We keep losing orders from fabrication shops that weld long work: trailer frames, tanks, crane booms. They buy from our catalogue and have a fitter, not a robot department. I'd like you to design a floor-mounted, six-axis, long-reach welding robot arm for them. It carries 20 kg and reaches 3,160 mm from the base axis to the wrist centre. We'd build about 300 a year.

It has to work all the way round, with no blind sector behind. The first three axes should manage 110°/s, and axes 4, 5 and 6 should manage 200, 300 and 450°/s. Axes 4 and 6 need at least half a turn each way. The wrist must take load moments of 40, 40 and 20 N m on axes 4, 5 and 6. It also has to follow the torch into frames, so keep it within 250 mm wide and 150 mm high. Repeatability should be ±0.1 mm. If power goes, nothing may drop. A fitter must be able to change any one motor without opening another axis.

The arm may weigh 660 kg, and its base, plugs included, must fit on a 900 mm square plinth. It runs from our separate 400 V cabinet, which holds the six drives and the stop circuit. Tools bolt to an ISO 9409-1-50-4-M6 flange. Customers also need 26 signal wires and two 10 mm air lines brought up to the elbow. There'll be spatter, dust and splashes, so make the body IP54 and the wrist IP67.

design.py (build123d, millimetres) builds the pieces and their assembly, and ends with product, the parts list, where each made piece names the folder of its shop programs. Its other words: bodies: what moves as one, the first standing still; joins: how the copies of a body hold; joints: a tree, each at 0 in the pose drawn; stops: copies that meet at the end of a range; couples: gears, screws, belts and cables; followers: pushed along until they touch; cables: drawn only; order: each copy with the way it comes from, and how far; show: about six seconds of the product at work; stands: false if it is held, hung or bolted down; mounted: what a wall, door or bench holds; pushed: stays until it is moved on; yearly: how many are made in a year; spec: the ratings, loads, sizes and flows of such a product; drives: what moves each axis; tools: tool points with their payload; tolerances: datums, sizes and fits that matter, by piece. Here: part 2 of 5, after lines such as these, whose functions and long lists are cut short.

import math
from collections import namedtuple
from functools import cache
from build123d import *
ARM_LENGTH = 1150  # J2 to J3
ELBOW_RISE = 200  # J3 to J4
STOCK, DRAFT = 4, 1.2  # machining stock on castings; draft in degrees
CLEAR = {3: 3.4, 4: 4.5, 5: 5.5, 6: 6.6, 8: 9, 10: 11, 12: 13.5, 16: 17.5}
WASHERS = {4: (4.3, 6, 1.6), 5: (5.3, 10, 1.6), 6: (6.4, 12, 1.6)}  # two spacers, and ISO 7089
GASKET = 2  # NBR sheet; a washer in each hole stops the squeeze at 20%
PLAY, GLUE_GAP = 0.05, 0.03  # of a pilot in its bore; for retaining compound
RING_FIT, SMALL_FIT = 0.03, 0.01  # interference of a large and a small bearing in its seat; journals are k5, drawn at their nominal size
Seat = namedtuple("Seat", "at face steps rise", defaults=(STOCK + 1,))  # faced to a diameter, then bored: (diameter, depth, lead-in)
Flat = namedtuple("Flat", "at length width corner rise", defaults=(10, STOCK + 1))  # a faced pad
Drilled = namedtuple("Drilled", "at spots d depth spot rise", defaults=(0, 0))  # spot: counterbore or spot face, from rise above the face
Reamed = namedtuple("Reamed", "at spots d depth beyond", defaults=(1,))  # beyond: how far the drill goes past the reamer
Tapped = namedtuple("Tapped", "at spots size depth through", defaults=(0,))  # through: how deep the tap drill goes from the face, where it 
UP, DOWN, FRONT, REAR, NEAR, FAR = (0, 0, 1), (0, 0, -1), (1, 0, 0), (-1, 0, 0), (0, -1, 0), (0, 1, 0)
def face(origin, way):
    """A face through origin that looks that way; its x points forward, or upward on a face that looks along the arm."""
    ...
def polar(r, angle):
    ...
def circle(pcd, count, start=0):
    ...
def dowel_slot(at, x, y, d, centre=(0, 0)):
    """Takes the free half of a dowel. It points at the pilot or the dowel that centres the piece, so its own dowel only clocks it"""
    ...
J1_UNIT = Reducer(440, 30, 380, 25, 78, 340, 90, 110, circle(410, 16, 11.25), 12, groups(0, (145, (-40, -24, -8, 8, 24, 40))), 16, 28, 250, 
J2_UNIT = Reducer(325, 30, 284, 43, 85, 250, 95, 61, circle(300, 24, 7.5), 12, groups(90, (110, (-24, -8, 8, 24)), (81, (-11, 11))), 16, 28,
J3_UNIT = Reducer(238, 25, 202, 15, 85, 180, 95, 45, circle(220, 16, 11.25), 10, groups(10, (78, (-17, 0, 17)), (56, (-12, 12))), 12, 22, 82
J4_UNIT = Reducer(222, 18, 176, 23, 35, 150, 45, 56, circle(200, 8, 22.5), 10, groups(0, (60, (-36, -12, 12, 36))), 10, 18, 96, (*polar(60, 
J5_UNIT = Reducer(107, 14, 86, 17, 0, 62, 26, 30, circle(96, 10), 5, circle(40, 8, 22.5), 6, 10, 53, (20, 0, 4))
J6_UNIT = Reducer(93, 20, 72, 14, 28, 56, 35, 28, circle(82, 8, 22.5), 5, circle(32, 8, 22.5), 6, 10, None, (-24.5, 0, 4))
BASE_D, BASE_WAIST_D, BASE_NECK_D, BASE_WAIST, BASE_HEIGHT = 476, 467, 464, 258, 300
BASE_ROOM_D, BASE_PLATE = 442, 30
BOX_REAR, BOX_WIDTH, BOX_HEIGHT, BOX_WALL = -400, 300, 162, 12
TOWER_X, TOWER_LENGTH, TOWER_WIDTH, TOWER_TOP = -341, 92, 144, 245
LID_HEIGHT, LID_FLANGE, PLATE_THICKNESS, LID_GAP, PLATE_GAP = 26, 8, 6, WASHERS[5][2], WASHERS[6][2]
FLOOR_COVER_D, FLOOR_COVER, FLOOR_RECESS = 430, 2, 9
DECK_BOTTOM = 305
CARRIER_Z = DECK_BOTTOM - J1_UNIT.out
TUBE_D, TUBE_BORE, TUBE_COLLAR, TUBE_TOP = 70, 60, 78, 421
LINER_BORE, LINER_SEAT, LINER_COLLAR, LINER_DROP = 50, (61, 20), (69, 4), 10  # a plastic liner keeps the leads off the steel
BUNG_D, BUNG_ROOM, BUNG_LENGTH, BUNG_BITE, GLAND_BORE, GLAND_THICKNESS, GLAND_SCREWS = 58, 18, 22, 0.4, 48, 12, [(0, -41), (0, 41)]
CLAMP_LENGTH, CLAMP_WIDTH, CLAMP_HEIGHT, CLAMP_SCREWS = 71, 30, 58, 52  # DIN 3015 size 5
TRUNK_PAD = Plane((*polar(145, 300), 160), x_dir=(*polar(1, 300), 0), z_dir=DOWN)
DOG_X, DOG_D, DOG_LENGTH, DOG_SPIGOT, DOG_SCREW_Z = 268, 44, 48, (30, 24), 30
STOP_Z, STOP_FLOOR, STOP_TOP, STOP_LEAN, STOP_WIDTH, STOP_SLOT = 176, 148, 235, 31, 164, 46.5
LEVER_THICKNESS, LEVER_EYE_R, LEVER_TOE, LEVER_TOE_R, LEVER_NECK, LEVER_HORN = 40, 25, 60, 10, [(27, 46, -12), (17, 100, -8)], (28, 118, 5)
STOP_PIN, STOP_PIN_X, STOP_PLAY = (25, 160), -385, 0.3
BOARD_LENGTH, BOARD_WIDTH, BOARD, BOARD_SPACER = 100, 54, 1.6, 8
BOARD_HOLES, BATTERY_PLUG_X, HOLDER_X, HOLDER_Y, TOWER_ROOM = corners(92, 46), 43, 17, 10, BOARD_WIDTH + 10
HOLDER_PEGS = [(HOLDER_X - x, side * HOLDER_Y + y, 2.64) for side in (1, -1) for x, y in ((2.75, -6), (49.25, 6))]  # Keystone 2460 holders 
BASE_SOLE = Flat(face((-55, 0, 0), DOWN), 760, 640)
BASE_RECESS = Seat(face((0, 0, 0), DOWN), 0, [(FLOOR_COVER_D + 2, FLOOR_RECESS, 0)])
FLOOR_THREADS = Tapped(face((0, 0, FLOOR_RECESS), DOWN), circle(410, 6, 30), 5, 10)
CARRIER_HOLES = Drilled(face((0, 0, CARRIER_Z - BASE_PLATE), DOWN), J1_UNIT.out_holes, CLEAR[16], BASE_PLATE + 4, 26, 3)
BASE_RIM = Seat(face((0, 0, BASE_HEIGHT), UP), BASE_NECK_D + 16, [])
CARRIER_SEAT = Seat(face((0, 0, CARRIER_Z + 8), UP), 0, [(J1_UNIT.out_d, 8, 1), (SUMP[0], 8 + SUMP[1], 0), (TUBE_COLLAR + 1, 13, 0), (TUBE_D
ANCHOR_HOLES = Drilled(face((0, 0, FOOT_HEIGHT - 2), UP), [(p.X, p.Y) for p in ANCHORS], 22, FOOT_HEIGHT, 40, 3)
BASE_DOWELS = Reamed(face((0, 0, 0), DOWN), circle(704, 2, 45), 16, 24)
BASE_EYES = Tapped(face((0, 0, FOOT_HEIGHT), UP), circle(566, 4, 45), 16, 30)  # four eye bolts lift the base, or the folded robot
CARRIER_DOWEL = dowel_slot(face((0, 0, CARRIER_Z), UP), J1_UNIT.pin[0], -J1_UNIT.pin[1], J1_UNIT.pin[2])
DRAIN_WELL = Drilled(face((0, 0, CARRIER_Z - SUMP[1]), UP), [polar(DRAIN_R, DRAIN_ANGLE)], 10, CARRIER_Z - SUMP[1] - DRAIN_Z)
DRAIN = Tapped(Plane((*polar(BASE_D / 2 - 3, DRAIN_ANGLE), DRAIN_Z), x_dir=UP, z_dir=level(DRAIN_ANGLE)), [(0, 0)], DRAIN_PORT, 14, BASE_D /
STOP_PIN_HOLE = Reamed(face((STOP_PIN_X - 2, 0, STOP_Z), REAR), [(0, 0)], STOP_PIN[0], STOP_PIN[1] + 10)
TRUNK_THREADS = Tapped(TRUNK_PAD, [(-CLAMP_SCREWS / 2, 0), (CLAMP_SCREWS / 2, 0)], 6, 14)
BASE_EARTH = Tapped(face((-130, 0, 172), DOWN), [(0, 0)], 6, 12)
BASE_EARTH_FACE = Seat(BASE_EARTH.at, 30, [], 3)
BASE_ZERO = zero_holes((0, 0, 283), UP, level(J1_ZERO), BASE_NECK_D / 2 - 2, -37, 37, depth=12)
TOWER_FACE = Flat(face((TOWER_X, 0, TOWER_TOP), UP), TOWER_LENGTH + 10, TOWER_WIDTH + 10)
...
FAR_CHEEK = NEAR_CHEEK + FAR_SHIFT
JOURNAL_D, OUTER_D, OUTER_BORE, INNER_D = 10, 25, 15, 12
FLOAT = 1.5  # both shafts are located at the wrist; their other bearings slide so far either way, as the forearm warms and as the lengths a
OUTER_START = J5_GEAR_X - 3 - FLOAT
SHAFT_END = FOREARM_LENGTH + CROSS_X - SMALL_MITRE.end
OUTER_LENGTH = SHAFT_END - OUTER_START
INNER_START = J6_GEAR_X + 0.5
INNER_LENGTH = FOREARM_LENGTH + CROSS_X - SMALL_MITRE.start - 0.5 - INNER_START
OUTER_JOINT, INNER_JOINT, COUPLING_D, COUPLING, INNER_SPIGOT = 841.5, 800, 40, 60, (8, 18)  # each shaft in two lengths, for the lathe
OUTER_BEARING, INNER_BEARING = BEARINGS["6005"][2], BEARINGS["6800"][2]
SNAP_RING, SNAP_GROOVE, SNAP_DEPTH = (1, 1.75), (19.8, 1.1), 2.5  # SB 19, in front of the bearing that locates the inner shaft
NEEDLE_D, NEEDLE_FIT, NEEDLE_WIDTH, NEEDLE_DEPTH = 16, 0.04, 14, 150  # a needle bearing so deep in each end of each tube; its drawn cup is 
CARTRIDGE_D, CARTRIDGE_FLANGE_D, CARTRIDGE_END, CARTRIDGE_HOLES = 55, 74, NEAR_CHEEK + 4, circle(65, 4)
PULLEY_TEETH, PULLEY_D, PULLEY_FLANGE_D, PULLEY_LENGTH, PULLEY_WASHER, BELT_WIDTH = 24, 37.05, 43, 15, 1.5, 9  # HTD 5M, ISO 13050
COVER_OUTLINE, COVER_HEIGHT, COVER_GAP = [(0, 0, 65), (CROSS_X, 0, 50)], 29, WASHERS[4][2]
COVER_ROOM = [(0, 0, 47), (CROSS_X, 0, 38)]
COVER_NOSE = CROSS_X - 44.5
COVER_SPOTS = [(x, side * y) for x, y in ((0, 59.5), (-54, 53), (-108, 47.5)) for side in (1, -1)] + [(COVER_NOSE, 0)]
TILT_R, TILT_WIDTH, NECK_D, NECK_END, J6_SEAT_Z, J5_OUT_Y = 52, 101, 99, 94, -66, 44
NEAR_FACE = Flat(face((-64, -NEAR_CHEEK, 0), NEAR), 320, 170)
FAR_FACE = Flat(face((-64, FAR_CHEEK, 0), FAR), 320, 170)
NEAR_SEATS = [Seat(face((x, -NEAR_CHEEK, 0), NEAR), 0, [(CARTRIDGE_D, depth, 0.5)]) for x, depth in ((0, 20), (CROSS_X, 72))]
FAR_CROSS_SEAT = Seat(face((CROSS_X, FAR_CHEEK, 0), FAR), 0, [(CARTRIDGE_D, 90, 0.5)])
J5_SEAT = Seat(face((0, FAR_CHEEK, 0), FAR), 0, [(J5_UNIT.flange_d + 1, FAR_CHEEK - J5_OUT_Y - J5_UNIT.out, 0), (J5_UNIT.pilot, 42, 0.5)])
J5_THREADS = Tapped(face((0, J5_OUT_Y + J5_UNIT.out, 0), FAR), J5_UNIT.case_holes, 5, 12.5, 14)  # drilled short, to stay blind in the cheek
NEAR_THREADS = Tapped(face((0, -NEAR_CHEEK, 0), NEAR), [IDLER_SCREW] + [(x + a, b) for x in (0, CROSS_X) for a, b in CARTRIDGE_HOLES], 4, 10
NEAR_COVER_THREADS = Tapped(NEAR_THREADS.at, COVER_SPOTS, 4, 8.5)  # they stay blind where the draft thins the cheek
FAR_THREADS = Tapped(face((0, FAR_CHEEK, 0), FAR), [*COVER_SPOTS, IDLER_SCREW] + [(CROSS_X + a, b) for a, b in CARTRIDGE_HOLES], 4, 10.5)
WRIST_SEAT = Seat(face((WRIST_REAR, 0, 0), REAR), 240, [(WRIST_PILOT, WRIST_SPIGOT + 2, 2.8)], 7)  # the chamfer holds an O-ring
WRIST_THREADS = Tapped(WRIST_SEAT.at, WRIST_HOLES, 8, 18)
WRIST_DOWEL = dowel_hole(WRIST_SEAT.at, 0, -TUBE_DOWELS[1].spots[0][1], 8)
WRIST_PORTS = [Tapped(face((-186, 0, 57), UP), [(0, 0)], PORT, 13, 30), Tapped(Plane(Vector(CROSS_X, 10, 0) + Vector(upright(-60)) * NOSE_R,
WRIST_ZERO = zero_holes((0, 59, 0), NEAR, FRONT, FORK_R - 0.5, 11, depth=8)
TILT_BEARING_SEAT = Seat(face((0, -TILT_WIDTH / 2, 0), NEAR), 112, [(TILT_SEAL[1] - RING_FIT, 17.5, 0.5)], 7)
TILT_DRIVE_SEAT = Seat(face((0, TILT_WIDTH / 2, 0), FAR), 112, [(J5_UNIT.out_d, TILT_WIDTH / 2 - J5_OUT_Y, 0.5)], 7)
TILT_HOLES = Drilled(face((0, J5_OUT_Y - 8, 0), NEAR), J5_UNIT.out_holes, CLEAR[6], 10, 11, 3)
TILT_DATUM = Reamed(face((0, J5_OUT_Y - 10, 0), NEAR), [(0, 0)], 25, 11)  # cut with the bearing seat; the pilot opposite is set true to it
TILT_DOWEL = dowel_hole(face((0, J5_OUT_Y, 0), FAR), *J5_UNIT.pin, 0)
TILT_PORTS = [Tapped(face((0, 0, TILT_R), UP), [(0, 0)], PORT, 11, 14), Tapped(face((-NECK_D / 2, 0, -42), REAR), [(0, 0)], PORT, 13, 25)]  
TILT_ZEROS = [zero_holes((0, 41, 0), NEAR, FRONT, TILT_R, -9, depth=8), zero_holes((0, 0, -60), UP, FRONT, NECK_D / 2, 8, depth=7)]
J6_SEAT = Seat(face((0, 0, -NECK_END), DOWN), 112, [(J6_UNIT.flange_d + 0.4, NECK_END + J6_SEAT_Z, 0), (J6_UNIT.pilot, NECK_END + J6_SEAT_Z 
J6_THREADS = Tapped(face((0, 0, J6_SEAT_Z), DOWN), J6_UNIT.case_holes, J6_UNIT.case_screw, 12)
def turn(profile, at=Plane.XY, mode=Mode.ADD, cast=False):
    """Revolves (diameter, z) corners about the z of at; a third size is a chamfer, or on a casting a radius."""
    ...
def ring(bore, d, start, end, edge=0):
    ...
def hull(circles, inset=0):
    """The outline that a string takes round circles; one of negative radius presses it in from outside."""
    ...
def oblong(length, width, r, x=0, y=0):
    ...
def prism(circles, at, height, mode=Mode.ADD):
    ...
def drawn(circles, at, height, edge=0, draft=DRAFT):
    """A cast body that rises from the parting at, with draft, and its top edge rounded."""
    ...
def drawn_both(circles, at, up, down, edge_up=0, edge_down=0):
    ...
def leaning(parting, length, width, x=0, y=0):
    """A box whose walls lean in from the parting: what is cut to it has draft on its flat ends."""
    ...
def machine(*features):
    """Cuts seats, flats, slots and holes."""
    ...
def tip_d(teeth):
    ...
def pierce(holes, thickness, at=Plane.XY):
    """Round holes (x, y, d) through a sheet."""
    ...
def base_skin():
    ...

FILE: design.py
@cache
def base_room(prints=1):
    """The inside of barrel, connector box and battery tower."""
    under, neck = CARRIER_Z - BASE_PLATE - 2, J1_UNIT.flange_d + 5
    with BuildPart() as room:
        prism(oblong(BOX_HEIGHT - 2 * BOX_WALL - 18, BOX_WIDTH - 2 * BOX_WALL, 14, 9), BOX_FACE.at.offset(-260), 260 - 20)
        prism(oblong(132, STOP_WIDTH + 44, 10, 22 - DOG_X), Plane.XY.offset(STOP_FLOOR - 22), 40, Mode.SUBTRACT)  # a thick floor under the stop lever's toes
        turn([(0, -STOCK - prints), (386, -STOCK - prints), (386, 24, 2), (BASE_ROOM_D, 28, 8), (BASE_ROOM_D, under + 14, 12), (372, under + 14, 6), (340, under, 6), (TUBE_D - 8, under), (TUBE_D - 8, CARRIER_Z + STOCK),
              (J1_UNIT.out_d - 8, CARRIER_Z + STOCK), (J1_UNIT.out_d - 8, CARRIER_Z + 8), (neck, CARRIER_Z + 8, 6), (neck, BASE_HEIGHT + STOCK + prints), (0, BASE_HEIGHT + STOCK + prints)], cast=True)
        prism(oblong(WINDOW_HEIGHT, WINDOW_WIDTH, 12, 2), BOX_FACE.at.offset(-30), 30 + STOCK + 3 + prints)
        prism(TOWER_WINDOW, face((TOWER_X, 0, BOX_HEIGHT - 40), UP), TOWER_TOP + STOCK + prints - BOX_HEIGHT + 40)
        turn(ring(0, 30, -BASE_D / 2 + 80, 0, 4), DRAIN.at, Mode.SUBTRACT)
        prism(oblong(CLAMP_LENGTH + 6, CLAMP_WIDTH + 4, 10), TRUNK_PAD, -30, Mode.SUBTRACT)
        turn(ring(0, 24, -20, 2), BASE_EARTH.at, Mode.SUBTRACT)
    return room.part


def make_base():
    with BuildPart() as base:
        add(base_skin())
        add(base_room(), mode=Mode.SUBTRACT)
        machine(BASE_SOLE, BASE_RECESS, FLOOR_THREADS, BASE_DOWELS, CARRIER_HOLES, ANCHOR_HOLES)
        machine(BASE_RIM, CARRIER_SEAT, CARRIER_DOWEL, DRAIN_WELL, TOWER_FACE, LID_THREADS, BOX_FACE, PLATE_THREADS, STOP_PIN_HOLE)
        machine(BASE_EARTH_FACE, BASE_EARTH, TRUNK_THREADS, DRAIN, BASE_EYES, BASE_ZERO)
    return base.part


# ---------------------------------------------------------------- Turntable
MIDDLE_PARTING = face((0, 0, 0), NEAR)
DECK = [(0, DECK_BOTTOM - 7), (DECK_LOW_D + 2, DECK_BOTTOM - 7), (DECK_D + 2, DECK_TOP, 18), (0, DECK_TOP)]


@cache
def turntable_skin():
    low, pad_top = DECK_BOTTOM - 6, J1_MOTOR_Z + 6
    x, y = J1_MOTOR_XY
    with BuildPart() as skin:
        turn([(d, z - DECK_TOP, *edge) for d, z, *edge in DECK], Plane.XY.offset(DECK_TOP).rotated((0.9, 0, 0)), cast=True)  # the deck falls away from the parting
        split(bisect_by=MIDDLE_PARTING)
        mirror(about=MIDDLE_PARTING)
        add(drawn([(0, 0, 52), (x - 55, 0, 42), (x - 52, y - 52, 42), (x + 52, y - 52, 42)], Plane.XY.offset(DECK_WIDEST - 24), pad_top - DECK_WIDEST + 25, 0, 0.5))
        turn([(0, low - 1), (DOG_D + 8, low - 1), (DOG_D + 8, low + 70, 12), (0, low + 76)], face((DOG_X, 0, 0), UP), cast=True)
        add(leaning(MIDDLE_PARTING, 2 * DECK_D, pad_top - low, 0, (pad_top + low) / 2), mode=Mode.INTERSECT)
        add(drawn_both(SHOULDER_OUTLINE, MIDDLE_PARTING, -SEAT_Y + STOCK, SHOULDER_FAR, 5, 7))
        for seat, (way, length) in zip(J2_BUFFER_SEATS, J2_ABUTMENTS):
            add(drawn([(*polar(10, way), ABUTMENT_R), (*polar(length, way), ABUTMENT_R)], seat.at, ABUTMENT_HEIGHT, 3))
        pad = drawn(oblong(96, 36, 8, HARNESS_PAD[0], HARNESS_PAD[2]), MIDDLE_PARTING.offset(220), -HARNESS_PAD[1] + STOCK - 220, 3)
        add(pad)
        mirror(pad, about=MIDDLE_PARTING)  # the far pad, on which the casting lies to be milled
    return skin.part


@cache
def turntable_rooms(prints=1):
    """The gear room under the deck, and the reducer's room, motor cup and hollow foot of the shoulder."""
    low, bore, roof = DECK_BOTTOM - 6, J1_UNIT.pilot - 2 * STOCK + 2, DECK_WIDEST - DECK_WALL + 2
    wall, far = J2_MOTOR_Y - SEAT_Y, SHOULDER_FAR - SEAT_Y + prints
    with BuildPart(mode=Mode.PRIVATE) as foot:
        prism([(x, z, r - DECK_WALL - 2) for x, z, r in SHOULDER_OUTLINE], face((0, SHOULDER_FAR + prints, 0), NEAR), far - DECK_WALL)
        turn(ring(0, 2 * SHOULDER_R - 8, -far - 1, 0), J2_SEAT.at, Mode.SUBTRACT)
        turn([(d + 3 * bool(d), z + 1) for d, z, *_ in DECK], mode=Mode.SUBTRACT)
        for seat in J2_BUFFER_SEATS:
            turn(ring(0, 40, -38, 0), seat.at, Mode.SUBTRACT)
        turn(ring(0, DOG_D + 10, low, low + 78), face((DOG_X, 0, 0), UP), Mode.SUBTRACT)
        turn(ring(0, 2 * SHOULDER_WINDOW[2], -30, STOCK + prints), face((SHOULDER_WINDOW[0], SEAT_Y, SHOULDER_WINDOW[1]), NEAR))
    with BuildPart() as rooms:
        turn([(0, low - prints), (bore, low - prints), (bore, DECK_BOTTOM + 36, 4), (DECK_LOW_D - 16, DECK_BOTTOM + 38, 10), (DECK_D - 36, roof, 12), (146, roof + 2, 6), (136, J1_BEARING_Z - 2, 2), (102, J1_BEARING_Z - 2), (102, J1_BEARING_Z + 9),
              (TUBE_D - 6, J1_BEARING_Z + 9), (TUBE_D - 6, TUBE_TOP + 2), (GLAND_BORE - 8, TUBE_TOP + 2), (GLAND_BORE - 8, J1_MOTOR_Z + 6 + prints), (0, J1_MOTOR_Z + 6 + prints)], cast=True)
        turn([(0, STOCK + prints), (J2_UNIT.pilot - 8, STOCK + prints), (J2_UNIT.pilot - 8, -J2_UNIT.back - 4), (CUP_D - 6, -J2_UNIT.back - 12, 6), (CUP_D - 6, 14 - wall, 8), (250, 14 - wall, 6), (230, 30 - wall, 6), (170, 30 - wall, 6), (150, 16 - wall, 6),
              (106, 16 - wall), (106, -wall - STOCK), (250, -wall - STOCK), (256, 2 - wall), (CUP_D - 4, 2 - wall, 8), (CUP_D, -far), (0, -far)], J2_SEAT.at, cast=True)
        add(foot.part)
    return rooms.part


def make_turntable():
    with BuildPart() as turntable:
        add(turntable_skin())
        add(turntable_rooms(), mode=Mode.SUBTRACT)
        machine(DECK_FACE, DECK_SEAT, DECK_THREADS, DOG_SEAT, DOG_THREAD, DECK_BEARING_SEAT, J1_MOTOR_SEAT, J1_MOTOR_THREADS, GLAND_FACE, BUNG_SEAT, GLAND_THREADS)
        machine(J2_SEAT, J2_THREADS, *J2_BUFFER_SEATS, J2_BUFFER_THREADS, J2_MOTOR_SEAT, J2_MOTOR_THREADS)
        machine(HARNESS_FACE, HARNESS_THREADS, DECK_PLUG_SEAT, DECK_PLUG_THREAD, *DECK_PORTS, DECK_EARTH, *DECK_ZEROS)
    return turntable.part


# ---------------------------------------------------------------- Lower arm
def rounding(height, r, count):
    """(z, draft, share of the rounding) at even steps up a drafted wall and round its edge."""
    sweep = math.radians(75)
    straight = height - r * math.sin(sweep)
    for k in range(count):
        run = k * (straight + r * sweep) / (count - 1)
        bend = max(run - straight, 0) / r
        z = min(run, straight) + r * math.sin(bend)
        yield z, z * math.tan(math.radians(DRAFT)), 1 - math.cos(bend)


def arm_outline(z, hub_inset, beam_inset):
    """Both hubs and the waisted beam between them, at one height."""
    edges, tips = [], []
    for side, leaves, meets in ((-1, 72, 102), (1, 81, 89)):
        start, end = Vector(*polar(ARM_HUB_R - hub_inset, side * leaves), z), Vector(*polar(ARM_HEAD_R - hub_inset, side * meets), z) + (ARM_LENGTH, 0, 0)
        blend = lambda x: beam_inset if 300 < x < 900 else (beam_inset + hub_inset) / 2
        through = [Vector(x, side * (widths[side > 0] - blend(x)), z) for x, *widths in ARM_SIDES]
        edges.append(Edge.make_spline([start, *through, end], [Vector(*polar(1, side * (a - 90))) for a in (leaves, meets)]))
        tips.append((start, end))
    edges.insert(1, Edge.make_three_point_arc(tips[0][1], (ARM_LENGTH + ARM_HEAD_R - hub_inset, 0, z), tips[1][1]))
    edges.append(Edge.make_three_point_arc(tips[1][0], (hub_inset - ARM_HUB_R, 0, z), tips[0][0]))
    return Wire(edges)


@cache
def arm_skin():
    lug = lambda x, r, angle, size: (x + polar(r, angle)[1], polar(r, angle)[0], size)
    inner = face((0, 0, 10 - ARM_INNER), DOWN)
    with BuildPart() as skin:
        add(Solid.make_loft([arm_outline(z, draft + 26 * share, draft + 40 * share) for z, draft, share in rounding(ARM_OUTER, 40, 12)]))
        add(Solid.make_loft([arm_outline(-z, draft + 7 * share, draft + 18 * share) for z, draft, share in rounding(ARM_INNER, 16, 8)]))
        for x, r, angles, size in ((0, J2_BUFFER_R, J2_LUG_ANGLES, 18), (ARM_LENGTH, J3_BUFFER_R, J3_LUG_ANGLES, 14)):
            add(drawn([lug(x, r, a, size) for a in angles], inner, LUG_HEIGHT + 10, 3, 2))
    return skin.part


@cache
def arm_room(prints=1):
    """The hollow beam, open to the recess at each end."""
    stations = [(ARM_ROOM_ENDS[0], *ARM_SIDES[0][1:]), *ARM_SIDES[1:-1], (ARM_ROOM_ENDS[1], *ARM_SIDES[-1][1:])]
    with BuildPart() as room:
        for x, front, rear in stations:
            with BuildSketch(face((x, (rear - front) / 2, (ARM_OUTER - ARM_INNER) / 2), FRONT)):
                RectangleRounded(ARM_OUTER + ARM_INNER - 2 * ARM_WALL, front + rear - 2 * ARM_WALL - 3, 30)
        loft()
        for circles in ARM_POCKETS:
            add(drawn([(x, y, r + 2) for x, y, r in circles], face((0, 0, ARM_OUTER + 1), DOWN), ARM_OUTER - ARM_FLOOR - 1, 5, 2))
            if prints > 1:
                add(drawn([(x, y, r + 2) for x, y, r in circles], face((0, 0, ARM_OUTER + 1), UP), prints, 0, 5))
    return room.part


@cache
def arm_sockets(prints=1):
    """The cast hollows that take the reducers."""
    with BuildPart() as sockets:
        for x, unit in ((0, J2_UNIT), (ARM_LENGTH, J3_UNIT)):
            depth = ARM_INNER + ARM_SEAT
            turn([(0, prints), (unit.pilot + 2 - prints / 8, prints), (unit.pilot + 2, 0), (unit.pilot - 1, 11 - depth, 3), (unit.out_d - 8, 11 - depth), (unit.out_d - 9, STOCK - depth), (unit.bore + 30, STOCK - depth), (unit.bore + 20, -depth - 14, 5), (0, -depth - 14)], face((x, 0, -ARM_INNER), DOWN), cast=True)
    return sockets.part


def make_lower_arm():
    with BuildPart() as arm:
        add(arm_skin())
        add(arm_room(), mode=Mode.SUBTRACT)
        add(arm_sockets(), mode=Mode.SUBTRACT)
        for pad in ARM_PADS:
            prism(pad, Plane.XY.offset(ARM_FLOOR - PAD_DEPTH), 3 * PAD_DEPTH, Mode.SUBTRACT)
        machine(*ARM_SEATS, *ARM_HOLES, *ARM_CLAMP_FACES, ARM_CLAMP_THREADS, *ARM_PLUG_SEATS, ARM_PLUG_THREADS)
        machine(*ARM_DOWELS, ARM_EARTH_FACE, ARM_EARTH, ARM_EYE, *ARM_ZEROS)
    return arm.part


# ---------------------------------------------------------------- Elbow housing
@cache
def elbow_skin():
    axis = face((0, 0, ELBOW_RISE), FRONT)
    flanks = [Vector(CROWN_R - 12, side * out).rotate(Axis.Z, side * CROWN_ANGLE) for side, out in ((-1, 34), (-1, -50), (1, -50), (1, 34))]
    crown = [(p.X, p.Y, 12) for p in flanks] + [(0, 0, GEARBOX_D / 2 - 6)]
    with BuildPart() as ridge:
        prism(crown, axis.offset(CROWN_X - 40), 80)
        add(leaning(MIDDLE_PARTING, 76, 800, CROWN_X), mode=Mode.INTERSECT)
    with BuildPart() as gusset:
        prism([(0, 0, GEARBOX_D / 2 - 3), GUSSET_FOOT], axis.offset(GUSSET_X - 60), 120)
        add(leaning(MIDDLE_PARTING, GUSSET_LENGTH, 800, GUSSET_X), mode=Mode.INTERSECT)
    with BuildPart() as skin:
        turn([(0, GEARBOX_REAR - 6), (GEARBOX_D, GEARBOX_REAR - 6, 10), (GEARBOX_D, GEARBOX_FRONT + 6), (0, GEARBOX_FRONT + 6)], axis, cast=True)
        add(leaning(MIDDLE_PARTING, GEARBOX_FRONT - GEARBOX_REAR + 11, 800, (GEARBOX_FRONT + GEARBOX_REAR) / 2), mode=Mode.INTERSECT)
        add(drawn_both(ELBOW_OUTLINE, MIDDLE_PARTING, -SEAT_Y + STOCK, ELBOW_FAR, 4, 8))
        add(drawn_both(ELBOW_BOSS, MIDDLE_PARTING, BOSS_NEAR, BOSS_FAR, 6, 4))
        add(drawn_both(KEEL, MIDDLE_PARTING, KEEL_NEAR, KEEL_FAR, 12, 12))
        add([ridge.part, gusset.part])
        x, z, r = ROOT_RELIEF
        turn([(0, -GEARBOX_D), (2 * r + 8, -GEARBOX_D), (2 * r, 0), (2 * r + 8, GEARBOX_D), (0, GEARBOX_D)], face((x, 0, z), NEAR), Mode.SUBTRACT)
        add(drawn([(x, z, ABUTMENT_R) for x, z in J3_BUFFER_SPOTS], J3_SEAT.at, ABUTMENT_HEIGHT, 3))
        turn([(0, -50), (36, -50), (32, STOCK, 2), (0, STOCK)], EYE_SEAT.at, cast=True)
    return skin.part

@cache
def elbow_rooms(prints=1):
    """The J3 reducer's room with its motor cup and hollow web, and the gearbox."""
    axis = face((0, 0, ELBOW_RISE), FRONT)
    wall, inside, bore = J3_MOTOR_Y - SEAT_Y, GEARBOX_D - 2 * GEARBOX_WALL, J4_UNIT.pilot - 2 * STOCK
    window = [(x, y, tip_d(pinion) / 2 + 8) for (x, y), (_, _, pinion, _) in zip(WRIST_MOTOR_SPOTS, WRIST_DRIVES)]
    with BuildPart() as rooms:
        add(drawn_both([(70, -4, 46), (176, 62, 22), (104, 56, 26)], face((0, -36, 0), NEAR), 40, 36, 14, 14))
        add(drawn([(138, 30, 20), (174, 62, 20), (122, 60, 20)], face((0, -50, 0), NEAR), 82, 14))
        add(drawn_both([(150, 60, 18), (178, 70, 18), (174, 112, 18)], face((0, -118, 0), NEAR), 14, 14, 12, 12))
        turn([(0, STOCK + prints), (J3_UNIT.pilot - 8, STOCK + prints), (J3_UNIT.pilot - 8, 25 - wall, 3), (102, 25 - wall), (102, -wall - 10), (0, -wall - 10)], J3_SEAT.at, cast=True)
        turn([(0, STOCK), (ELBOW_CUP_D - 4, STOCK, 8), (ELBOW_CUP_D, ELBOW_FAR - J3_MOTOR_Y + prints), (0, ELBOW_FAR - J3_MOTOR_Y + prints)], face((0, J3_MOTOR_Y, ELBOW_OUTLINE[0][1]), FAR), cast=True)
        turn([(0, GEARBOX_REAR + 19), (inside, GEARBOX_REAR + 19, 8), (inside, J4_BEARING_X - 5, 8), (80, J4_BEARING_X - 5), (80, J4_BEARING_X + 21), (124, J4_BEARING_X + 21, 2), (140, J4_BEARING_X + 10, 3), (inside - 10, J4_BEARING_X + 10, 8),
              (inside - 10, GEARBOX_FRONT - 30, 8), (bore, GEARBOX_FRONT - 30, 3), (bore, GEARBOX_FRONT + STOCK + 2 + prints), (0, GEARBOX_FRONT + STOCK + 2 + prints)], axis, cast=True)
        prism(window, axis.offset(GEARBOX_REAR - STOCK - 2 - prints), 30 + prints)
    return rooms.part


def make_elbow_housing():
    with BuildPart() as housing:
        add(elbow_skin())
        add(elbow_rooms(), mode=Mode.SUBTRACT)
        machine(J3_SEAT, J3_THREADS, *J3_BUFFER_SEATS, J3_BUFFER_THREADS, J3_MOTOR_SEAT, J3_MOTOR_THREADS)
        machine(J4_SEAT, J4_THREADS, J4_BEARING_SEAT, RETAINER_THREADS, GEARBOX_FACE, GEARBOX_THREADS, GEARBOX_DOWELS)
        machine(CROWN_FACE, *CROWN_THREADS, EYE_SEAT, EYE_THREAD, SHELF, SHELF_THREADS, VALVE_SEAT, VALVE_THREAD, CROWN_EARTH, *GEARBOX_PORTS, *ELBOW_ZEROS)
    return housing.part


# ---------------------------------------------------------------- Forearm and wrist tube
FOREARM_SEATS = [Seat(face((0, 0, 0), DOWN), HUB_D + 14, [(HUB_SPIGOT, HUB_PLATE + 6, 1)], 7), Seat(face((0, 0, FOREARM_TUBE), UP), NOSE_D + 50, [(NOSE_PILOT, 8, 1)], 7)]
TUBE_SEATS = [Seat(face((0, 0, -6), DOWN), NOSE_PILOT + 10, [(47, 13 + FLOAT, 0.5), (41, 26, 0)], 7), Seat(face((0, 0, WRIST_TUBE + WRIST_SPIGOT), UP), WRIST_PILOT + 14, [(47 + GLUE_GAP, 12, 0.5), (OUTER_SEAL[1], 22, 0.5), (34, 32, 0)], 7)]
TUBE_SPIGOTS = [(face((0, 0, 0), DOWN), NOSE_PILOT - SPIGOT_PLAY, 6), (face((0, 0, WRIST_TUBE), UP), WRIST_PILOT - PLAY, WRIST_SPIGOT)]


@cache
def forearm_skin():
    end = FOREARM_TUBE
    with BuildPart() as skin:
        turn([(0, -6), (HUB_D, -6), (HUB_D, FLANGE + 1, 6), (ROOT_D, FLANGE + 4, 5), (NOSE_D, end - 40, 60), (NOSE_D + 3, end - 20, 60), (NOSE_D + 3, end + 6), (0, end + 6)], cast=True)
        for z in FOREARM_PADS:
            add(drawn(oblong(26, 52, 11), face((80, 0, z), FRONT), PAD_HEIGHT + 3 - 80, 0, 2))
    return skin.part


@cache
def forearm_room(prints=1):
    end, root, nose = FOREARM_TUBE, HUB_SPIGOT - 2 * STOCK, NOSE_PILOT - 2 * STOCK
    with BuildPart() as room:
        turn([(0, -6 - prints), (root, -6 - prints), (root, FLANGE, 3), (ROOT_D - 2 * FOREARM_WALL - 1, FLANGE + 26, 20), (NOSE_D - 2 * FOREARM_WALL + 3, end - 110, 40),
              (nose, end - 26, 6), (nose, end + 6 + prints), (0, end + 6 + prints)], cast=True)
    return room.part


def make_forearm():
    with BuildPart() as forearm:
        add(forearm_skin())
        add(forearm_room(), mode=Mode.SUBTRACT)
        machine(*FOREARM_SEATS, ROOT_COLLAR, ROOT_HOLES, NOSE_THREADS, PAD_FACE, PAD_THREADS, *FOREARM_DOWELS)
    return forearm.part


@cache
def wrist_tube_skin():
    end, flare = WRIST_TUBE, WRIST_TUBE - WRIST_FLARE

    def section(t):
        """From round to the flange's outline, whose short sides have draft."""
        r = TUBE_END_D / 2 - 3 - (TUBE_END_D / 2 - 23) * t
        a, b = ((TUBE_END_D - 2 + (size - TUBE_END_D + 2) * t) / 2 - r for size in WRIST_FLANGE)
        return [(a, b, r), (0, b + a / 40, r), (-a, b, r), (-a, -b, r), (0, -b - a / 40, r), (a, -b, r)]
    with BuildPart() as skin:
        turn([(0, -6 - STOCK), (NOSE_PILOT + 6, -6 - STOCK), (NOSE_FLANGE_D, -2.5), (NOSE_FLANGE_D, FLANGE + 1, 6), (TUBE_ROOT_D + 8, FLANGE + 4, 6), (TUBE_ROOT_D, FLANGE + 50, 200), (TUBE_END_D, flare + 30),
              (WRIST_PILOT + 8, end + 2), (WRIST_PILOT + 6, end + WRIST_SPIGOT + 4), (0, end + WRIST_SPIGOT + 4)], cast=True)
        add(Solid.make_loft([(Pos(0, 0, flare + (WRIST_FLARE + 4) * k / 6) * hull(section(t))).outer_wire() for k, t in enumerate((0, 0.1, 0.3, 0.6, 0.87, 0.98, 1))]))
    return skin.part


@cache
def wrist_tube_room(prints=1):
    end, (root, nose) = WRIST_TUBE, TUBE_CORE
    with BuildPart() as room:
        turn([(0, -6 - STOCK - prints), (root, -6 - STOCK - prints), (root, 14), (TUBE_ROOT_D - 2 * TUBE_WALL, 14, 12), (TUBE_END_D - 2 * TUBE_WALL, end - 12, 12), (nose, end - 12),
              (nose, end + WRIST_SPIGOT + 4 + prints), (0, end + WRIST_SPIGOT + 4 + prints)], cast=True)
    return room.part


def make_wrist_tube():
    with BuildPart() as tube:
        add(wrist_tube_skin())
        add(wrist_tube_room(), mode=Mode.SUBTRACT)
        for at, d, length in TUBE_SPIGOTS:
            turn([(d, 0), (200, 0), (200, length + 8), (d - 2, length + 8), (d - 2, length), (d, length - 1)], at, Mode.SUBTRACT)
        machine(*TUBE_SEATS, NOSE_COLLAR, NOSE_HOLES, TUBE_END_HOLES, *TUBE_SCALLOPS, *TUBE_DOWELS)
    return tube.part


# ---------------------------------------------------------------- Wrist body, tilt housing, covers
@cache
def wrist_skin():
    rear, half = WRIST_REAR - STOCK, WRIST_FLANGE[0] / 2
    side_view = [(0, 0, FORK_R), (CROSS_X, WAIST + WAIST_R, -WAIST_R), (rear + 9, half - 9, 10), (rear + 9, 9 - half, 10), (CROSS_X, -WAIST - WAIST_R, -WAIST_R)]
    top_view = [(FORK_R, FAR_CHEEK - 2, 7), (CROSS_X - 40, FAR_CHEEK - 11, 16), (rear + 7, WRIST_FLANGE[1] / 2 - 6, 7), (rear + 7, 2 - NEAR_CHEEK, 7), (FORK_R, 2 - NEAR_CHEEK, 7)]
    with BuildPart(mode=Mode.PRIVATE) as throat:
        for way in (UP, DOWN):
            with BuildSketch(face((0, 0, 0), way)):
                Rectangle(2 * -WRIST_REAR - 24, FORK_GAP)
            extrude(amount=FORK_R + 4, taper=-DRAFT)
        prism([(CROSS_X, 0, NOSE_R), (rear + 14, half - 6, 12), (rear + 14, 6 - half, 12)], face((0, FORK_GAP, 0), NEAR), 2 * FORK_GAP, Mode.SUBTRACT)
    with BuildPart() as skin:
        prism(side_view, face((0, FAR_CHEEK + 10, 0), NEAR), FAR_CHEEK + NEAR_CHEEK + 20)
        add(drawn_both(top_view, Plane.XY, FORK_R + 2, FORK_R + 2), mode=Mode.INTERSECT)
        add(throat.part, mode=Mode.SUBTRACT)
    return skin.part


@cache
def wrist_rooms(prints=1):
    near, far = NEAR_CHEEK + 6 + prints, FAR_CHEEK + 6 + prints
    with BuildPart() as rooms:
        turn(ring(0, CARTRIDGE_D - 8, -far, near), face((CROSS_X, 0, 0), NEAR))
        turn([(0, 0), (44, 0), (WRIST_PILOT - 6, 18), (WRIST_PILOT - 6, CROSS_X - WRIST_REAR + STOCK + 1 + prints), (0, CROSS_X - WRIST_REAR + STOCK + 1 + prints)], face((CROSS_X, 0, 0), REAR))
        turn([(0, near), (CARTRIDGE_D - 8, near), (CARTRIDGE_D - 8, 0), (J5_UNIT.pilot - 8, 0), (J5_UNIT.pilot - 8, -J5_OUT_Y - J5_UNIT.out - STOCK), (J5_UNIT.flange_d - 7, -J5_OUT_Y - J5_UNIT.out - STOCK), (J5_UNIT.flange_d - 7, -far), (0, -far)], face((0, 0, 0), NEAR))
    return rooms.part


def make_wrist_body():
    with BuildPart() as body:
        add(wrist_skin())
        add(wrist_rooms(), mode=Mode.SUBTRACT)
        machine(NEAR_FACE, *NEAR_SEATS, NEAR_THREADS, NEAR_COVER_THREADS, FAR_FACE, FAR_CROSS_SEAT, J5_SEAT, J5_THREADS, FAR_THREADS, WRIST_SEAT, WRIST_THREADS)
        machine(WRIST_DOWEL, *WRIST_PORTS, WRIST_ZERO)
    return body.part


@cache
def tilt_skin():
    half = TILT_WIDTH / 2 + 4
    with BuildPart() as skin:
        turn([(0, -half), (2 * TILT_R, -half, 8), (2 * TILT_R, half, 8), (0, half)], face((0, 0, 0), NEAR), cast=True)
        turn([(0, 0), (NECK_D - 8, 0), (NECK_D, 50, 60), (NECK_D, NECK_END + 4), (0, NECK_END + 4)], face((0, 0, 0), DOWN), cast=True)
    return skin.part


@cache
def tilt_room(prints=1):
    half, seat = TILT_WIDTH / 2 + 4, -J6_SEAT_Z
    with BuildPart() as room:
        turn([(0, half + prints), (65, half + prints), (65, 29, 2), (84, 25, 4), (84, 10 - J5_OUT_Y, 8), (20, 10 - J5_OUT_Y), (20, -half - prints), (0, -half - prints)], face((0, 0, 0), NEAR), cast=True)
        turn([(0, 0), (54, 0), (54, 42), (J6_UNIT.pilot - 7, 48), (J6_UNIT.pilot - 7, seat + 3), (J6_UNIT.flange_d - 6, seat + 3), (J6_UNIT.flange_d - 6, NECK_END + 4 + prints), (0, NECK_END + 4 + prints)], face((0, 0, 0), DOWN))
    return room.part


def make_tilt_housing():
    with BuildPart() as housing:
        add(tilt_skin())
        add(tilt_room(), mode=Mode.SUBTRACT)
        machine(TILT_BEARING_SEAT, TILT_DATUM, TILT_HOLES, TILT_DRIVE_SEAT, TILT_DOWEL, J6_SEAT, J6_THREADS, *TILT_PORTS, *TILT_ZEROS)
    return housing.part


COVER_SOLE = Flat(face((-60, 0, 0), DOWN), 290, 160)
COVER_HOLES = Drilled(face((0, 0, 8), UP), COVER_SPOTS, CLEAR[4], 9)
COVER_NOTCHES = [Flat(face((x, y + math.copysign(5, y), 8), UP), 9, 18, 4, COVER_HEIGHT - 7) for x, y in COVER_SPOTS[:-1]] + [Flat(face((COVER_NOSE - 5, 0, 8), UP), 18, 9, 4, COVER_HEIGHT - 7)]


def dome(circles, height, r, spread):
    """A solid that rises from 2 below its rim and rounds over to a flat crown."""
    return Solid.make_loft([(Pos(0, 0, z - 2) * hull(circles, 3 * draft + spread * share)).outer_wire() for z, draft, share in rounding(height + 2, r, 9)])


@cache
def cover_skin():
    return dome(COVER_OUTLINE, COVER_HEIGHT, 24, 26)


@cache
def cover_room():
    return dome([(x, y, r + 0.5) for x, y, r in COVER_ROOM], COVER_HEIGHT - 4, 19, 17)


def make_wrist_cover():
    with BuildPart() as cover:
        add(cover_skin())
        add(cover_room(), mode=Mode.SUBTRACT)
        machine(COVER_SOLE, *COVER_NOTCHES, COVER_HOLES)
    return cover.part


PLUG_BOX_RIMS = [Flat(face((0, 0, z), way), PLUG_BOX[0] + 24, PLUG_BOX[1] + 24, 10, 2.5) for z, way in ((0, DOWN), (PLUG_BOX[2], UP))]
PLUG_BOX_SCREWS = Drilled(PLUG_BOX_RIMS[1].at, PLUG_BOX_HOLES, CLEAR[5], PLUG_BOX[2] + 1)
FOOT_SCREWS = Drilled(face((0, 0, FOOT_THICKNESS), UP), PLUG_BOX_FEET, CLEAR[5], FOOT_THICKNESS + 1, 11, 3)
INLET_SPOTS, INLET_HEIGHT = (10, -21), 29
PLUG_BOX_INLETS = [Seat(face((PLUG_BOX[0] / 2 - 2.5, y, INLET_HEIGHT), FRONT), 28, [], 3) for y in INLET_SPOTS]
PLUG_BOX_THREADS = Tapped(face((PLUG_BOX[0] / 2 - 2.5, 0, INLET_HEIGHT), FRONT), [(0, -y) for y in INLET_SPOTS], UNION_THREAD, 7, 11)
BOX_EARTH_FACE = Seat(BOX_EARTH.at, 20, [], 3)
PLUG_BOX_OUTLINE = oblong(*PLUG_BOX[:2], 8)
PLUG_BOX_ROOM = [(34, 33, 10), (22, 45, 10), (-22, 45, 10), (-34, 33, 10), (-34, -33, 10), (-22, -45, 10), (22, -45, 10), (34, -33, 10)]


@cache
def plug_box_skin():
    """A frame that is open on both sides, with two feet and an earth boss."""
    parting, height, earth = Plane.XY.offset(-2), PLUG_BOX[2] + 4, BOX_EARTH.at.origin
    with BuildPart() as frame:
        add(drawn(PLUG_BOX_OUTLINE, parting, height))
        add(drawn(PLUG_BOX_ROOM, face((0, 0, height - 2), DOWN), height), mode=Mode.SUBTRACT)
        for x, y in PLUG_BOX_FEET:
            add(drawn([(x, y, 7), (x + math.copysign(8, x), y, 7)], parting, FOOT_THICKNESS + 4))
        add(drawn([(earth.X, earth.Y, 9), (earth.X + 10, earth.Y - 10, 9)], parting, earth.Z + 4))
    return frame.part


def make_plug_box():
    with BuildPart() as box:
        add(plug_box_skin())
        machine(*PLUG_BOX_RIMS, PLUG_BOX_SCREWS, FOOT_SCREWS, *PLUG_BOX_INLETS, PLUG_BOX_THREADS, BOX_EARTH_FACE, BOX_EARTH)
    return box.part


# ---------------------------------------------------------------- Sheet and plate
PLATE_OUTLINE, GASKET_WINDOW = oblong(BOX_HEIGHT - 4, BOX_WIDTH - 4, 6), oblong(WINDOW_HEIGHT + 8, WINDOW_WIDTH + 8, 8)
HEAVY_WINDOWS = [oblong(*HEAVY_CUTOUT, 3, *spot) for spot in HEAVY_SPOTS]
PLATE_HOLES = [(x, y, CLEAR[6]) for x, y in PLATE_THREADS.spots]
PLATE_FACE = face((0, 0, PLATE_THICKNESS), UP)
PLATE_TAPS = [Tapped(PLATE_FACE, where, size, PLATE_THICKNESS, PLATE_THICKNESS + 6) for where, size in (
    ([(x + a, y + b) for x, y in HEAVY_SPOTS for a, b in HEAVY_HOLES], 4), ([(USER_SPOT[0] + a, USER_SPOT[1] + b) for a, b in USER_HOLES], 3), ([EARTH_SPOT], 6), (AIR_SPOTS, UNION_THREAD))]
HARNESS_PLATE_OUTLINE = oblong(124, 110, 8, 0, 39)
HARNESS_TAPS = Tapped(face((0, 0, SHEET), UP), [(x - HARNESS_PAD[0], HARNESS_Z - HARNESS_PAD[2] + side * CLAMP_SCREWS / 2) for x in DECK_CLAMPS for side in (1, -1)], 6, SHEET, SHEET + 4)
BOX_LID_HOLES = [(x, y, CLEAR[5]) for x, y in PLUG_BOX_HOLES]
BEND_R = SHEET


def make_floor_cover():
    with BuildPart() as cover:
        turn(ring(0, FLOOR_COVER_D, 0, FLOOR_COVER))
        pierce([(x, y, CLEAR[5]) for x, y in FLOOR_THREADS.spots], FLOOR_COVER)
    return cover.part


def make_connector_plate():
    with BuildPart() as plate:
        prism(PLATE_OUTLINE, Plane.XY, PLATE_THICKNESS)
        for window in HEAVY_WINDOWS:
            prism(window, Plane.XY, PLATE_THICKNESS, Mode.SUBTRACT)
        pierce([*PLATE_HOLES, (*USER_SPOT, USER_D)], PLATE_THICKNESS)
        machine(*PLATE_TAPS)
    return plate.part


def make_harness_plate():
    with BuildPart() as plate:
        prism(HARNESS_PLATE_OUTLINE, Plane.XY, SHEET)
        pierce([(x, y, CLEAR[8]) for x, y in HARNESS_THREADS.spots], SHEET)
        machine(HARNESS_TAPS)
    return plate.part


def make_plug_box_lid():
    with BuildPart() as lid:
        prism(PLUG_BOX_OUTLINE, Plane.XY, SHEET)
        pierce(BOX_LID_HOLES, SHEET)
    return lid.part


def angle_bracket(width, foot, height):
    """A foot on z = 0 that runs to -y, and a leaf whose back is y = 0."""
    with BuildSketch(Plane.YZ, mode=Mode.PRIVATE) as section:
        Polygon((-foot, 0), (0, 0), (0, height), (-SHEET, height), (-SHEET, SHEET), (-foot, SHEET), align=None)
        fillet(section.vertices().sort_by_distance((-SHEET, SHEET, 0))[0], BEND_R)
        fillet(section.vertices().sort_by_distance((0, 0, 0))[0], BEND_R + SHEET)
    extrude(section.sketch, width / 2, both=True)


PLUG_LEAF = face((0, -SHEET, PLUG_BOX_SPOT[1] - SHELF.at.origin.Z), NEAR)
PLUG_BRACKET = (PLUG_BOX[0] + 12, 54, PLUG_LEAF.origin.Z + PLUG_BOX[1] / 2 + 2)
PLUG_FOOT_HOLES = [(SHELF.at.origin.X + x - PLUG_BOX_SPOT[0], SHELF.at.origin.Y + y - PLUG_BRACKET_Y, CLEAR[8]) for x, y in SHELF_THREADS.spots]
PLUG_TAPS = [Tapped(PLUG_LEAF, PLUG_BOX_HOLES + PLUG_BOX_FEET, 5, SHEET, SHEET + 4), Tapped(PLUG_LEAF, PLUG_BLOCK_HOLES, 4, SHEET, SHEET + 4), Tapped(PLUG_LEAF, [BRACKET_EARTH], 6, SHEET, SHEET + 4)]
SERVICE_LEAF = face((0, 0, SERVICE_ROW), FAR)
SERVICE_BRACKET = (SERVICE_WIDTH, SERVICE_Y + 14, SERVICE_HEIGHT)
SERVICE_FOOT_HOLES = [(x, y - SERVICE_Y, CLEAR[6]) for x, y in CROWN_THREADS[2].spots]
SERVICE_TAPS = [Tapped(SERVICE_LEAF, USER_HOLES, 3, SHEET, SHEET + 4), Tapped(SERVICE_LEAF, [(x, 0) for x in SERVICE_SPOTS[::2]], UNION_THREAD, SHEET, SHEET + 4)]


def make_plug_bracket():
    with BuildPart() as bracket:
        angle_bracket(*PLUG_BRACKET)
        pierce(PLUG_FOOT_HOLES, SHEET)
        pierce(LEAD_HOLES, SHEET, PLUG_LEAF.offset(-SHEET))
        machine(*PLUG_TAPS)
    return bracket.part


def make_service_bracket():
    length, height, corner = SERVICE_NOTCH
    with BuildPart() as bracket:
        angle_bracket(*SERVICE_BRACKET)
        prism(oblong(2 * length, 2 * height, corner, SERVICE_WIDTH / 2), face((0, 0, 0), NEAR), SERVICE_BRACKET[1], Mode.SUBTRACT)
        pierce(SERVICE_FOOT_HOLES, SHEET)
        pierce([(0, 0, USER_D)], SHEET, SERVICE_LEAF.offset(-SHEET))
        machine(*SERVICE_TAPS)
    return bracket.part


def make_pulley_washer():
    with BuildPart() as washer:
        turn(ring(CLEAR[4], PULLEY_FLANGE_D, 0, PULLEY_WASHER))
    return washer.part


def make_bearing_retainer():
    with BuildPart() as retainer:
        turn(ring(RETAINER_BORE, RETAINER_D, 0, RETAINER))
        pierce([(x, y, CLEAR[5]) for x, y in RETAINER_THREADS.spots], RETAINER)
    return retainer.part


def make_battery_board():
    with BuildPart() as board:
        Box(BOARD_LENGTH, BOARD_WIDTH, BOARD, align=(Align.CENTER, Align.CENTER, Align.MIN))
        pierce([(x, y, 3.2) for x, y in BOARD_HOLES] + HOLDER_PEGS, BOARD)
    return board.part


# ---------------------------------------------------------------- Milled pieces
LID_OUTLINE, TOWER_WINDOW, LID_EDGE = oblong(TOWER_LENGTH - 6, TOWER_WIDTH - 6, 11), oblong(TOWER_ROOM, BOARD_LENGTH + 8, 8), 2
LID_HOOD, LID_POCKET = oblong(68, 112, 12), Flat(Plane((0, 0, 12), x_dir=FAR, z_dir=DOWN), BOARD_LENGTH + 4, BOARD_WIDTH + 4, 6, 12)
LID_HOLES = Drilled(face((0, 0, LID_FLANGE), UP), LID_THREADS.spots, CLEAR[5], LID_FLANGE + 1)
BOARD_THREADS = Tapped(LID_POCKET.at, BOARD_HOLES, 3, 8)
PLATE_PILOTS = [Seat(face((*spot, 0), DOWN), 0, [(motor.pilot, MOTOR_PLATE + 1, 0.5)]) for spot, (motor, *_) in zip(WRIST_MOTOR_SPOTS, WRIST_DRIVES)]
WRIST_MOTOR_THREADS = [Tapped(seat.at, circle(motor.pcd, 4, 45), motor.screw, 2 * motor.screw) for seat, (motor, *_) in zip(PLATE_PILOTS, WRIST_DRIVES)]  # blind, so that no grease passes
MOTOR_PLATE_HOLES = Drilled(face((0, 0, 3), DOWN), GEARBOX_THREADS.spots, CLEAR[6], MOTOR_PLATE - 2, 11, 4)
MOTOR_PLATE_DOWEL = Reamed(face((0, 0, 0), DOWN), GEARBOX_DOWELS.spots[:1], GEARBOX_DOWELS.d, MOTOR_PLATE + 1)
MOTOR_PLATE_SLOT = dowel_slot(face((0, 0, MOTOR_PLATE), UP), *GEARBOX_DOWELS.spots[0], GEARBOX_DOWELS.d, centre=GEARBOX_DOWELS.spots[1])
MOTOR_PLATE_RELIEF = Seat(face((0, 0, MOTOR_PLATE), UP), 0, [(16, 6.5, 0)])
GLAND_OUTLINE = [(*GLAND_SCREWS[1], 10), (0, 0, BUNG_D / 2 + 2), (*GLAND_SCREWS[0], 10), (0, 0, BUNG_D / 2 + 2)]
GLAND_MOUTHS = [Seat(face((0, 0, z), way), 0, [(GLAND_BORE, GLAND_THICKNESS / 2 + 1, lead)], 0.5) for z, way, lead in ((0, DOWN, 1), (GLAND_THICKNESS, UP, 2))]
GLAND_HOLES = Drilled(face((0, 0, 0), DOWN), GLAND_SCREWS, CLEAR[6], GLAND_THICKNESS + 1)
LEVER_HEEL = (LEVER_TOE * math.sin(math.radians(STOP_LEAN)) + LEVER_TOE_R - STOP_Z + STOP_FLOOR) / math.cos(math.radians(STOP_LEAN))  # how far the toes stand over the pin
LEVER_EYE = Seat(face((0, 0, LEVER_THICKNESS), UP), 0, [(STOP_PIN[0] + STOP_PLAY, LEVER_THICKNESS + 1, 0.5)], 0.5)


def lever_outline(neck=LEVER_NECK):
    side = [(LEVER_TOE, LEVER_HEEL, LEVER_TOE_R), *neck, LEVER_HORN]
    return [(0, 0, LEVER_EYE_R), *side, *[(-x, y, r) for x, y, r in side[::-1]]]


def gasket_sizes(size, outline, screws, window):
    """Thickness, outline, holes and window. Each hole takes a washer, so that the screws clamp through metal."""
    return GASKET, outline, [(x, y, WASHERS[size][1] + 0.5) for x, y in screws], window


PLATE_GASKET, LID_GASKET = gasket_sizes(6, PLATE_OUTLINE, PLATE_THREADS.spots, GASKET_WINDOW), gasket_sizes(5, LID_OUTLINE, LID_THREADS.spots, TOWER_WINDOW)
COVER_GASKET, BOX_GASKET = gasket_sizes(4, COVER_OUTLINE, COVER_SPOTS, COVER_ROOM), gasket_sizes(5, PLUG_BOX_OUTLINE, PLUG_BOX_HOLES, PLUG_BOX_ROOM)


def gasket(thickness, outline, holes, window):
    with BuildPart() as seal:
        prism(outline, Plane.XY, thickness)
        prism(window, Plane.XY, thickness, Mode.SUBTRACT)
        pierce(holes, thickness)
    return seal.part


def make_plate_gasket():
    return gasket(*PLATE_GASKET)


def make_lid_gasket():
    return gasket(*LID_GASKET)


def make_cover_gasket():
    return gasket(*COVER_GASKET)


def make_box_gasket():
    return gasket(*BOX_GASKET)


def make_battery_lid():
    with BuildPart() as lid:
        prism(LID_OUTLINE, Plane.XY, LID_FLANGE)
        prism(LID_HOOD, Plane.XY, LID_HEIGHT)
        chamfer(lid.faces().sort_by(Axis.Z)[-1].edges(), LID_EDGE)
        machine(LID_POCKET, LID_HOLES, BOARD_THREADS)
    return lid.part


def make_harness_gland():
    with BuildPart() as gland:
        prism(GLAND_OUTLINE, Plane.XY, GLAND_THICKNESS)
        machine(*GLAND_MOUTHS, GLAND_HOLES)
    return gland.part


def make_stop_lever():
    with BuildPart() as lever:
        prism(lever_outline(), Plane.XY, LEVER_THICKNESS)
        machine(LEVER_EYE)
    return lever.part

def make_motor_plate():
    with BuildPart() as plate:
        prism(MOTOR_PLATE_OUTLINE, Plane.XY, MOTOR_PLATE)
        machine(*PLATE_PILOTS, *WRIST_MOTOR_THREADS, MOTOR_PLATE_HOLES, MOTOR_PLATE_DOWEL, MOTOR_PLATE_SLOT, MOTOR_PLATE_RELIEF)
        width, depth = GROOVE_SECTION
        with BuildSketch(Plane.XY.offset(MOTOR_PLATE)):
            add(hull(PLATE_GROOVE, -width / 2))
            add(hull(PLATE_GROOVE, width / 2), mode=Mode.SUBTRACT)
        extrude(amount=-depth, mode=Mode.SUBTRACT)
    return plate.part


TIGHT = 0.08  # interference of a pressed seat
TUBE_FOOT = CARRIER_Z - BASE_PLATE
TUBE_LENGTH = TUBE_TOP - TUBE_FOOT
CABLE_TUBE = [(TUBE_BORE, 0, 1), (TUBE_D - 1, 0), (TUBE_D + TIGHT, 1.5), (TUBE_D + TIGHT, BASE_PLATE - 5), (TUBE_COLLAR, BASE_PLATE - 5, 0.5), (TUBE_COLLAR, BASE_PLATE, 0.5), (TUBE_D, BASE_PLATE),
              (TUBE_D, TUBE_LENGTH, 1.5), (LINER_SEAT[0], TUBE_LENGTH, 0.5), (LINER_SEAT[0], TUBE_LENGTH - LINER_SEAT[1] - 2), (TUBE_BORE, TUBE_LENGTH - LINER_SEAT[1] - 2)]
TUBE_LINER = [(LINER_BORE, -LINER_DROP, 3), (TUBE_BORE - 1, -LINER_DROP, 0.5), (TUBE_BORE - 1, TUBE_LENGTH - LINER_SEAT[1]), (LINER_SEAT[0] + TIGHT, TUBE_LENGTH - LINER_SEAT[1] + 2), (LINER_SEAT[0] + TIGHT, TUBE_LENGTH),
              (LINER_COLLAR[0], TUBE_LENGTH), (LINER_COLLAR[0], TUBE_LENGTH + LINER_COLLAR[1], 0.5), (LINER_BORE, TUBE_LENGTH + LINER_COLLAR[1], 3)]
STOP_DOG = [(CLEAR[16], -DOG_SPIGOT[1], 0.5), (DOG_SPIGOT[0] - PLAY, -DOG_SPIGOT[1], 1), (DOG_SPIGOT[0] - PLAY, 0), (DOG_D, 0, 1), (DOG_D, DOG_LENGTH, 3), (26, DOG_LENGTH, 0.5), (26, DOG_SCREW_Z), (CLEAR[16], DOG_SCREW_Z)]
J1_HUB = J1_BEARING_Z - J1_GEAR_Z
J1_GEAR = [(J1_GEAR_RECESS, 0, 1), (tip_d(J1_GEAR_TEETH), 0, 1), (tip_d(J1_GEAR_TEETH), J1_GEAR_TEETH.end, 1), (93, J1_GEAR_TEETH.end), (93, J1_HUB), (85, J1_HUB), (85, J1_HUB + 13, 1), (TUBE_D + 4, J1_HUB + 13, 0.5),
           (TUBE_D + 4, J1_GEAR_TEETH.end - J1_GEAR_WEB, 0.5), (J1_GEAR_RECESS, J1_GEAR_TEETH.end - J1_GEAR_WEB)]
J1_GEAR_SCREWS = Drilled(face((0, 0, J1_GEAR_TEETH.end), UP), J1_GEAR_HOLES, CLEAR[6], J1_GEAR_WEB + 1)
J4_SHOULDER = J4_BEARING_X - J4_GEAR_X
J4_GEAR = [(47, 0, 0.5), (tip_d(J4_GEAR_TEETH), 0, 0.5), (tip_d(J4_GEAR_TEETH), J4_GEAR_TEETH.end, 0.5), (63, J4_GEAR_TEETH.end), (63, J4_SHOULDER), (55, J4_SHOULDER), (55, J4_GEAR_LENGTH, 1), (J4_SUN_D, J4_GEAR_LENGTH, 0.5), (J4_SUN_D, 12 + FLOAT), (47, 12 + FLOAT)]
J4_SET_SCREW = Tapped(Plane((0, 55 / 2, 66), x_dir=UP, z_dir=FAR), [(0, 0)], 6, 10, 14)
HUB_SKIRT = GEARBOX_FRONT + 3 - HUB_X
HUB_SEAL_Z = HUB_PLATE - 12 - FLOAT - OUTER_SEAL[2] - 2
FOREARM_HUB = [(J4_UNIT.flange_d + 4, HUB_SKIRT, 1), (HUB_D, HUB_SKIRT, 3), (HUB_D, HUB_RIM, 0.5), (HUB_SPIGOT - SPIGOT_PLAY, HUB_RIM), (HUB_SPIGOT - SPIGOT_PLAY, HUB_PLATE, 1), (47, HUB_PLATE, 1), (47, HUB_PLATE - 12 - FLOAT),
               (OUTER_SEAL[1], HUB_PLATE - 12 - FLOAT, 0.5), (OUTER_SEAL[1], HUB_SEAL_Z), (32, HUB_SEAL_Z), (32, 0), (J4_UNIT.out_d, 0), (J4_UNIT.out_d, -6, 1), (J4_UNIT.pilot + 6, -6), (J4_UNIT.pilot + 6, -15), (J4_UNIT.flange_d + 4, -15)]
INNER_SEATS = [(19, INNER_BEARING + FLOAT), (19 - SMALL_FIT, INNER_BEARING + SNAP_DEPTH)]  # diameter and depth: the rear bearing slides, and the front one is pressed to its shoulder
NEEDLE_WAY = NEEDLE_D + 0.5
REAR_TUBE = [(INNER_SEATS[0][0], 0, 0.3), (OUTER_D, 0, 0.5), (OUTER_D, OUTER_JOINT, 0.5), (NEEDLE_WAY, OUTER_JOINT, 0.5), (NEEDLE_WAY, OUTER_JOINT - 2), (OUTER_BORE, OUTER_JOINT - 2), (OUTER_BORE, INNER_SEATS[0][1]), INNER_SEATS[0]]
FRONT_TUBE = [(NEEDLE_WAY, OUTER_JOINT, 0.5), (OUTER_D, OUTER_JOINT, 0.5), (OUTER_D, OUTER_LENGTH, 1), (INNER_SEATS[1][0], OUTER_LENGTH, 0.3), (INNER_SEATS[1][0], OUTER_LENGTH - INNER_SEATS[1][1]),
              (OUTER_BORE, OUTER_LENGTH - INNER_SEATS[1][1]), (OUTER_BORE, OUTER_JOINT + 2), (NEEDLE_WAY, OUTER_JOINT + 2)]
TUBE_ENDS = [face((0, 0, z), way) for z, way in ((0, DOWN), (OUTER_JOINT, UP), (OUTER_JOINT, DOWN), (OUTER_LENGTH, UP))]
NEEDLE_SEATS = [(Drilled(at, [(0, 0)], NEEDLE_WAY, NEEDLE_DEPTH - NEEDLE_WIDTH - 2), Reamed(at, [(0, 0)], NEEDLE_D, NEEDLE_DEPTH)) for at in TUBE_ENDS]
SHAFT_COUPLING = [(OUTER_D, 0, 0.5), (COUPLING_D, 0, 1), (COUPLING_D, COUPLING, 1), (OUTER_D, COUPLING, 0.5)]
COUPLING_THREADS = Tapped(Plane((0, COUPLING_D / 2, COUPLING / 2), x_dir=UP, z_dir=FAR), [(-14, 0), (14, 0)], 5, 8, 12)
INNER_SHOULDERS = (OUTER_START + INNER_BEARING - INNER_START, SHAFT_END - INNER_SEATS[1][1] - INNER_START)
REAR_ROD = [(0, 0), (JOURNAL_D, 0, 0.5), (JOURNAL_D, INNER_SHOULDERS[0]), (INNER_D, INNER_SHOULDERS[0], 0.3), (INNER_D, INNER_JOINT, 0.3), (0, INNER_JOINT)]
FRONT_ROD = [(0, INNER_JOINT - INNER_SPIGOT[1]), (INNER_SPIGOT[0] - GLUE_GAP, INNER_JOINT - INNER_SPIGOT[1], 0.5), (INNER_SPIGOT[0] - GLUE_GAP, INNER_JOINT), (INNER_D, INNER_JOINT, 0.3), (INNER_D, INNER_SHOULDERS[1], 0.3),
             (JOURNAL_D, INNER_SHOULDERS[1]), (JOURNAL_D, INNER_LENGTH, 0.5), (0, INNER_LENGTH)]
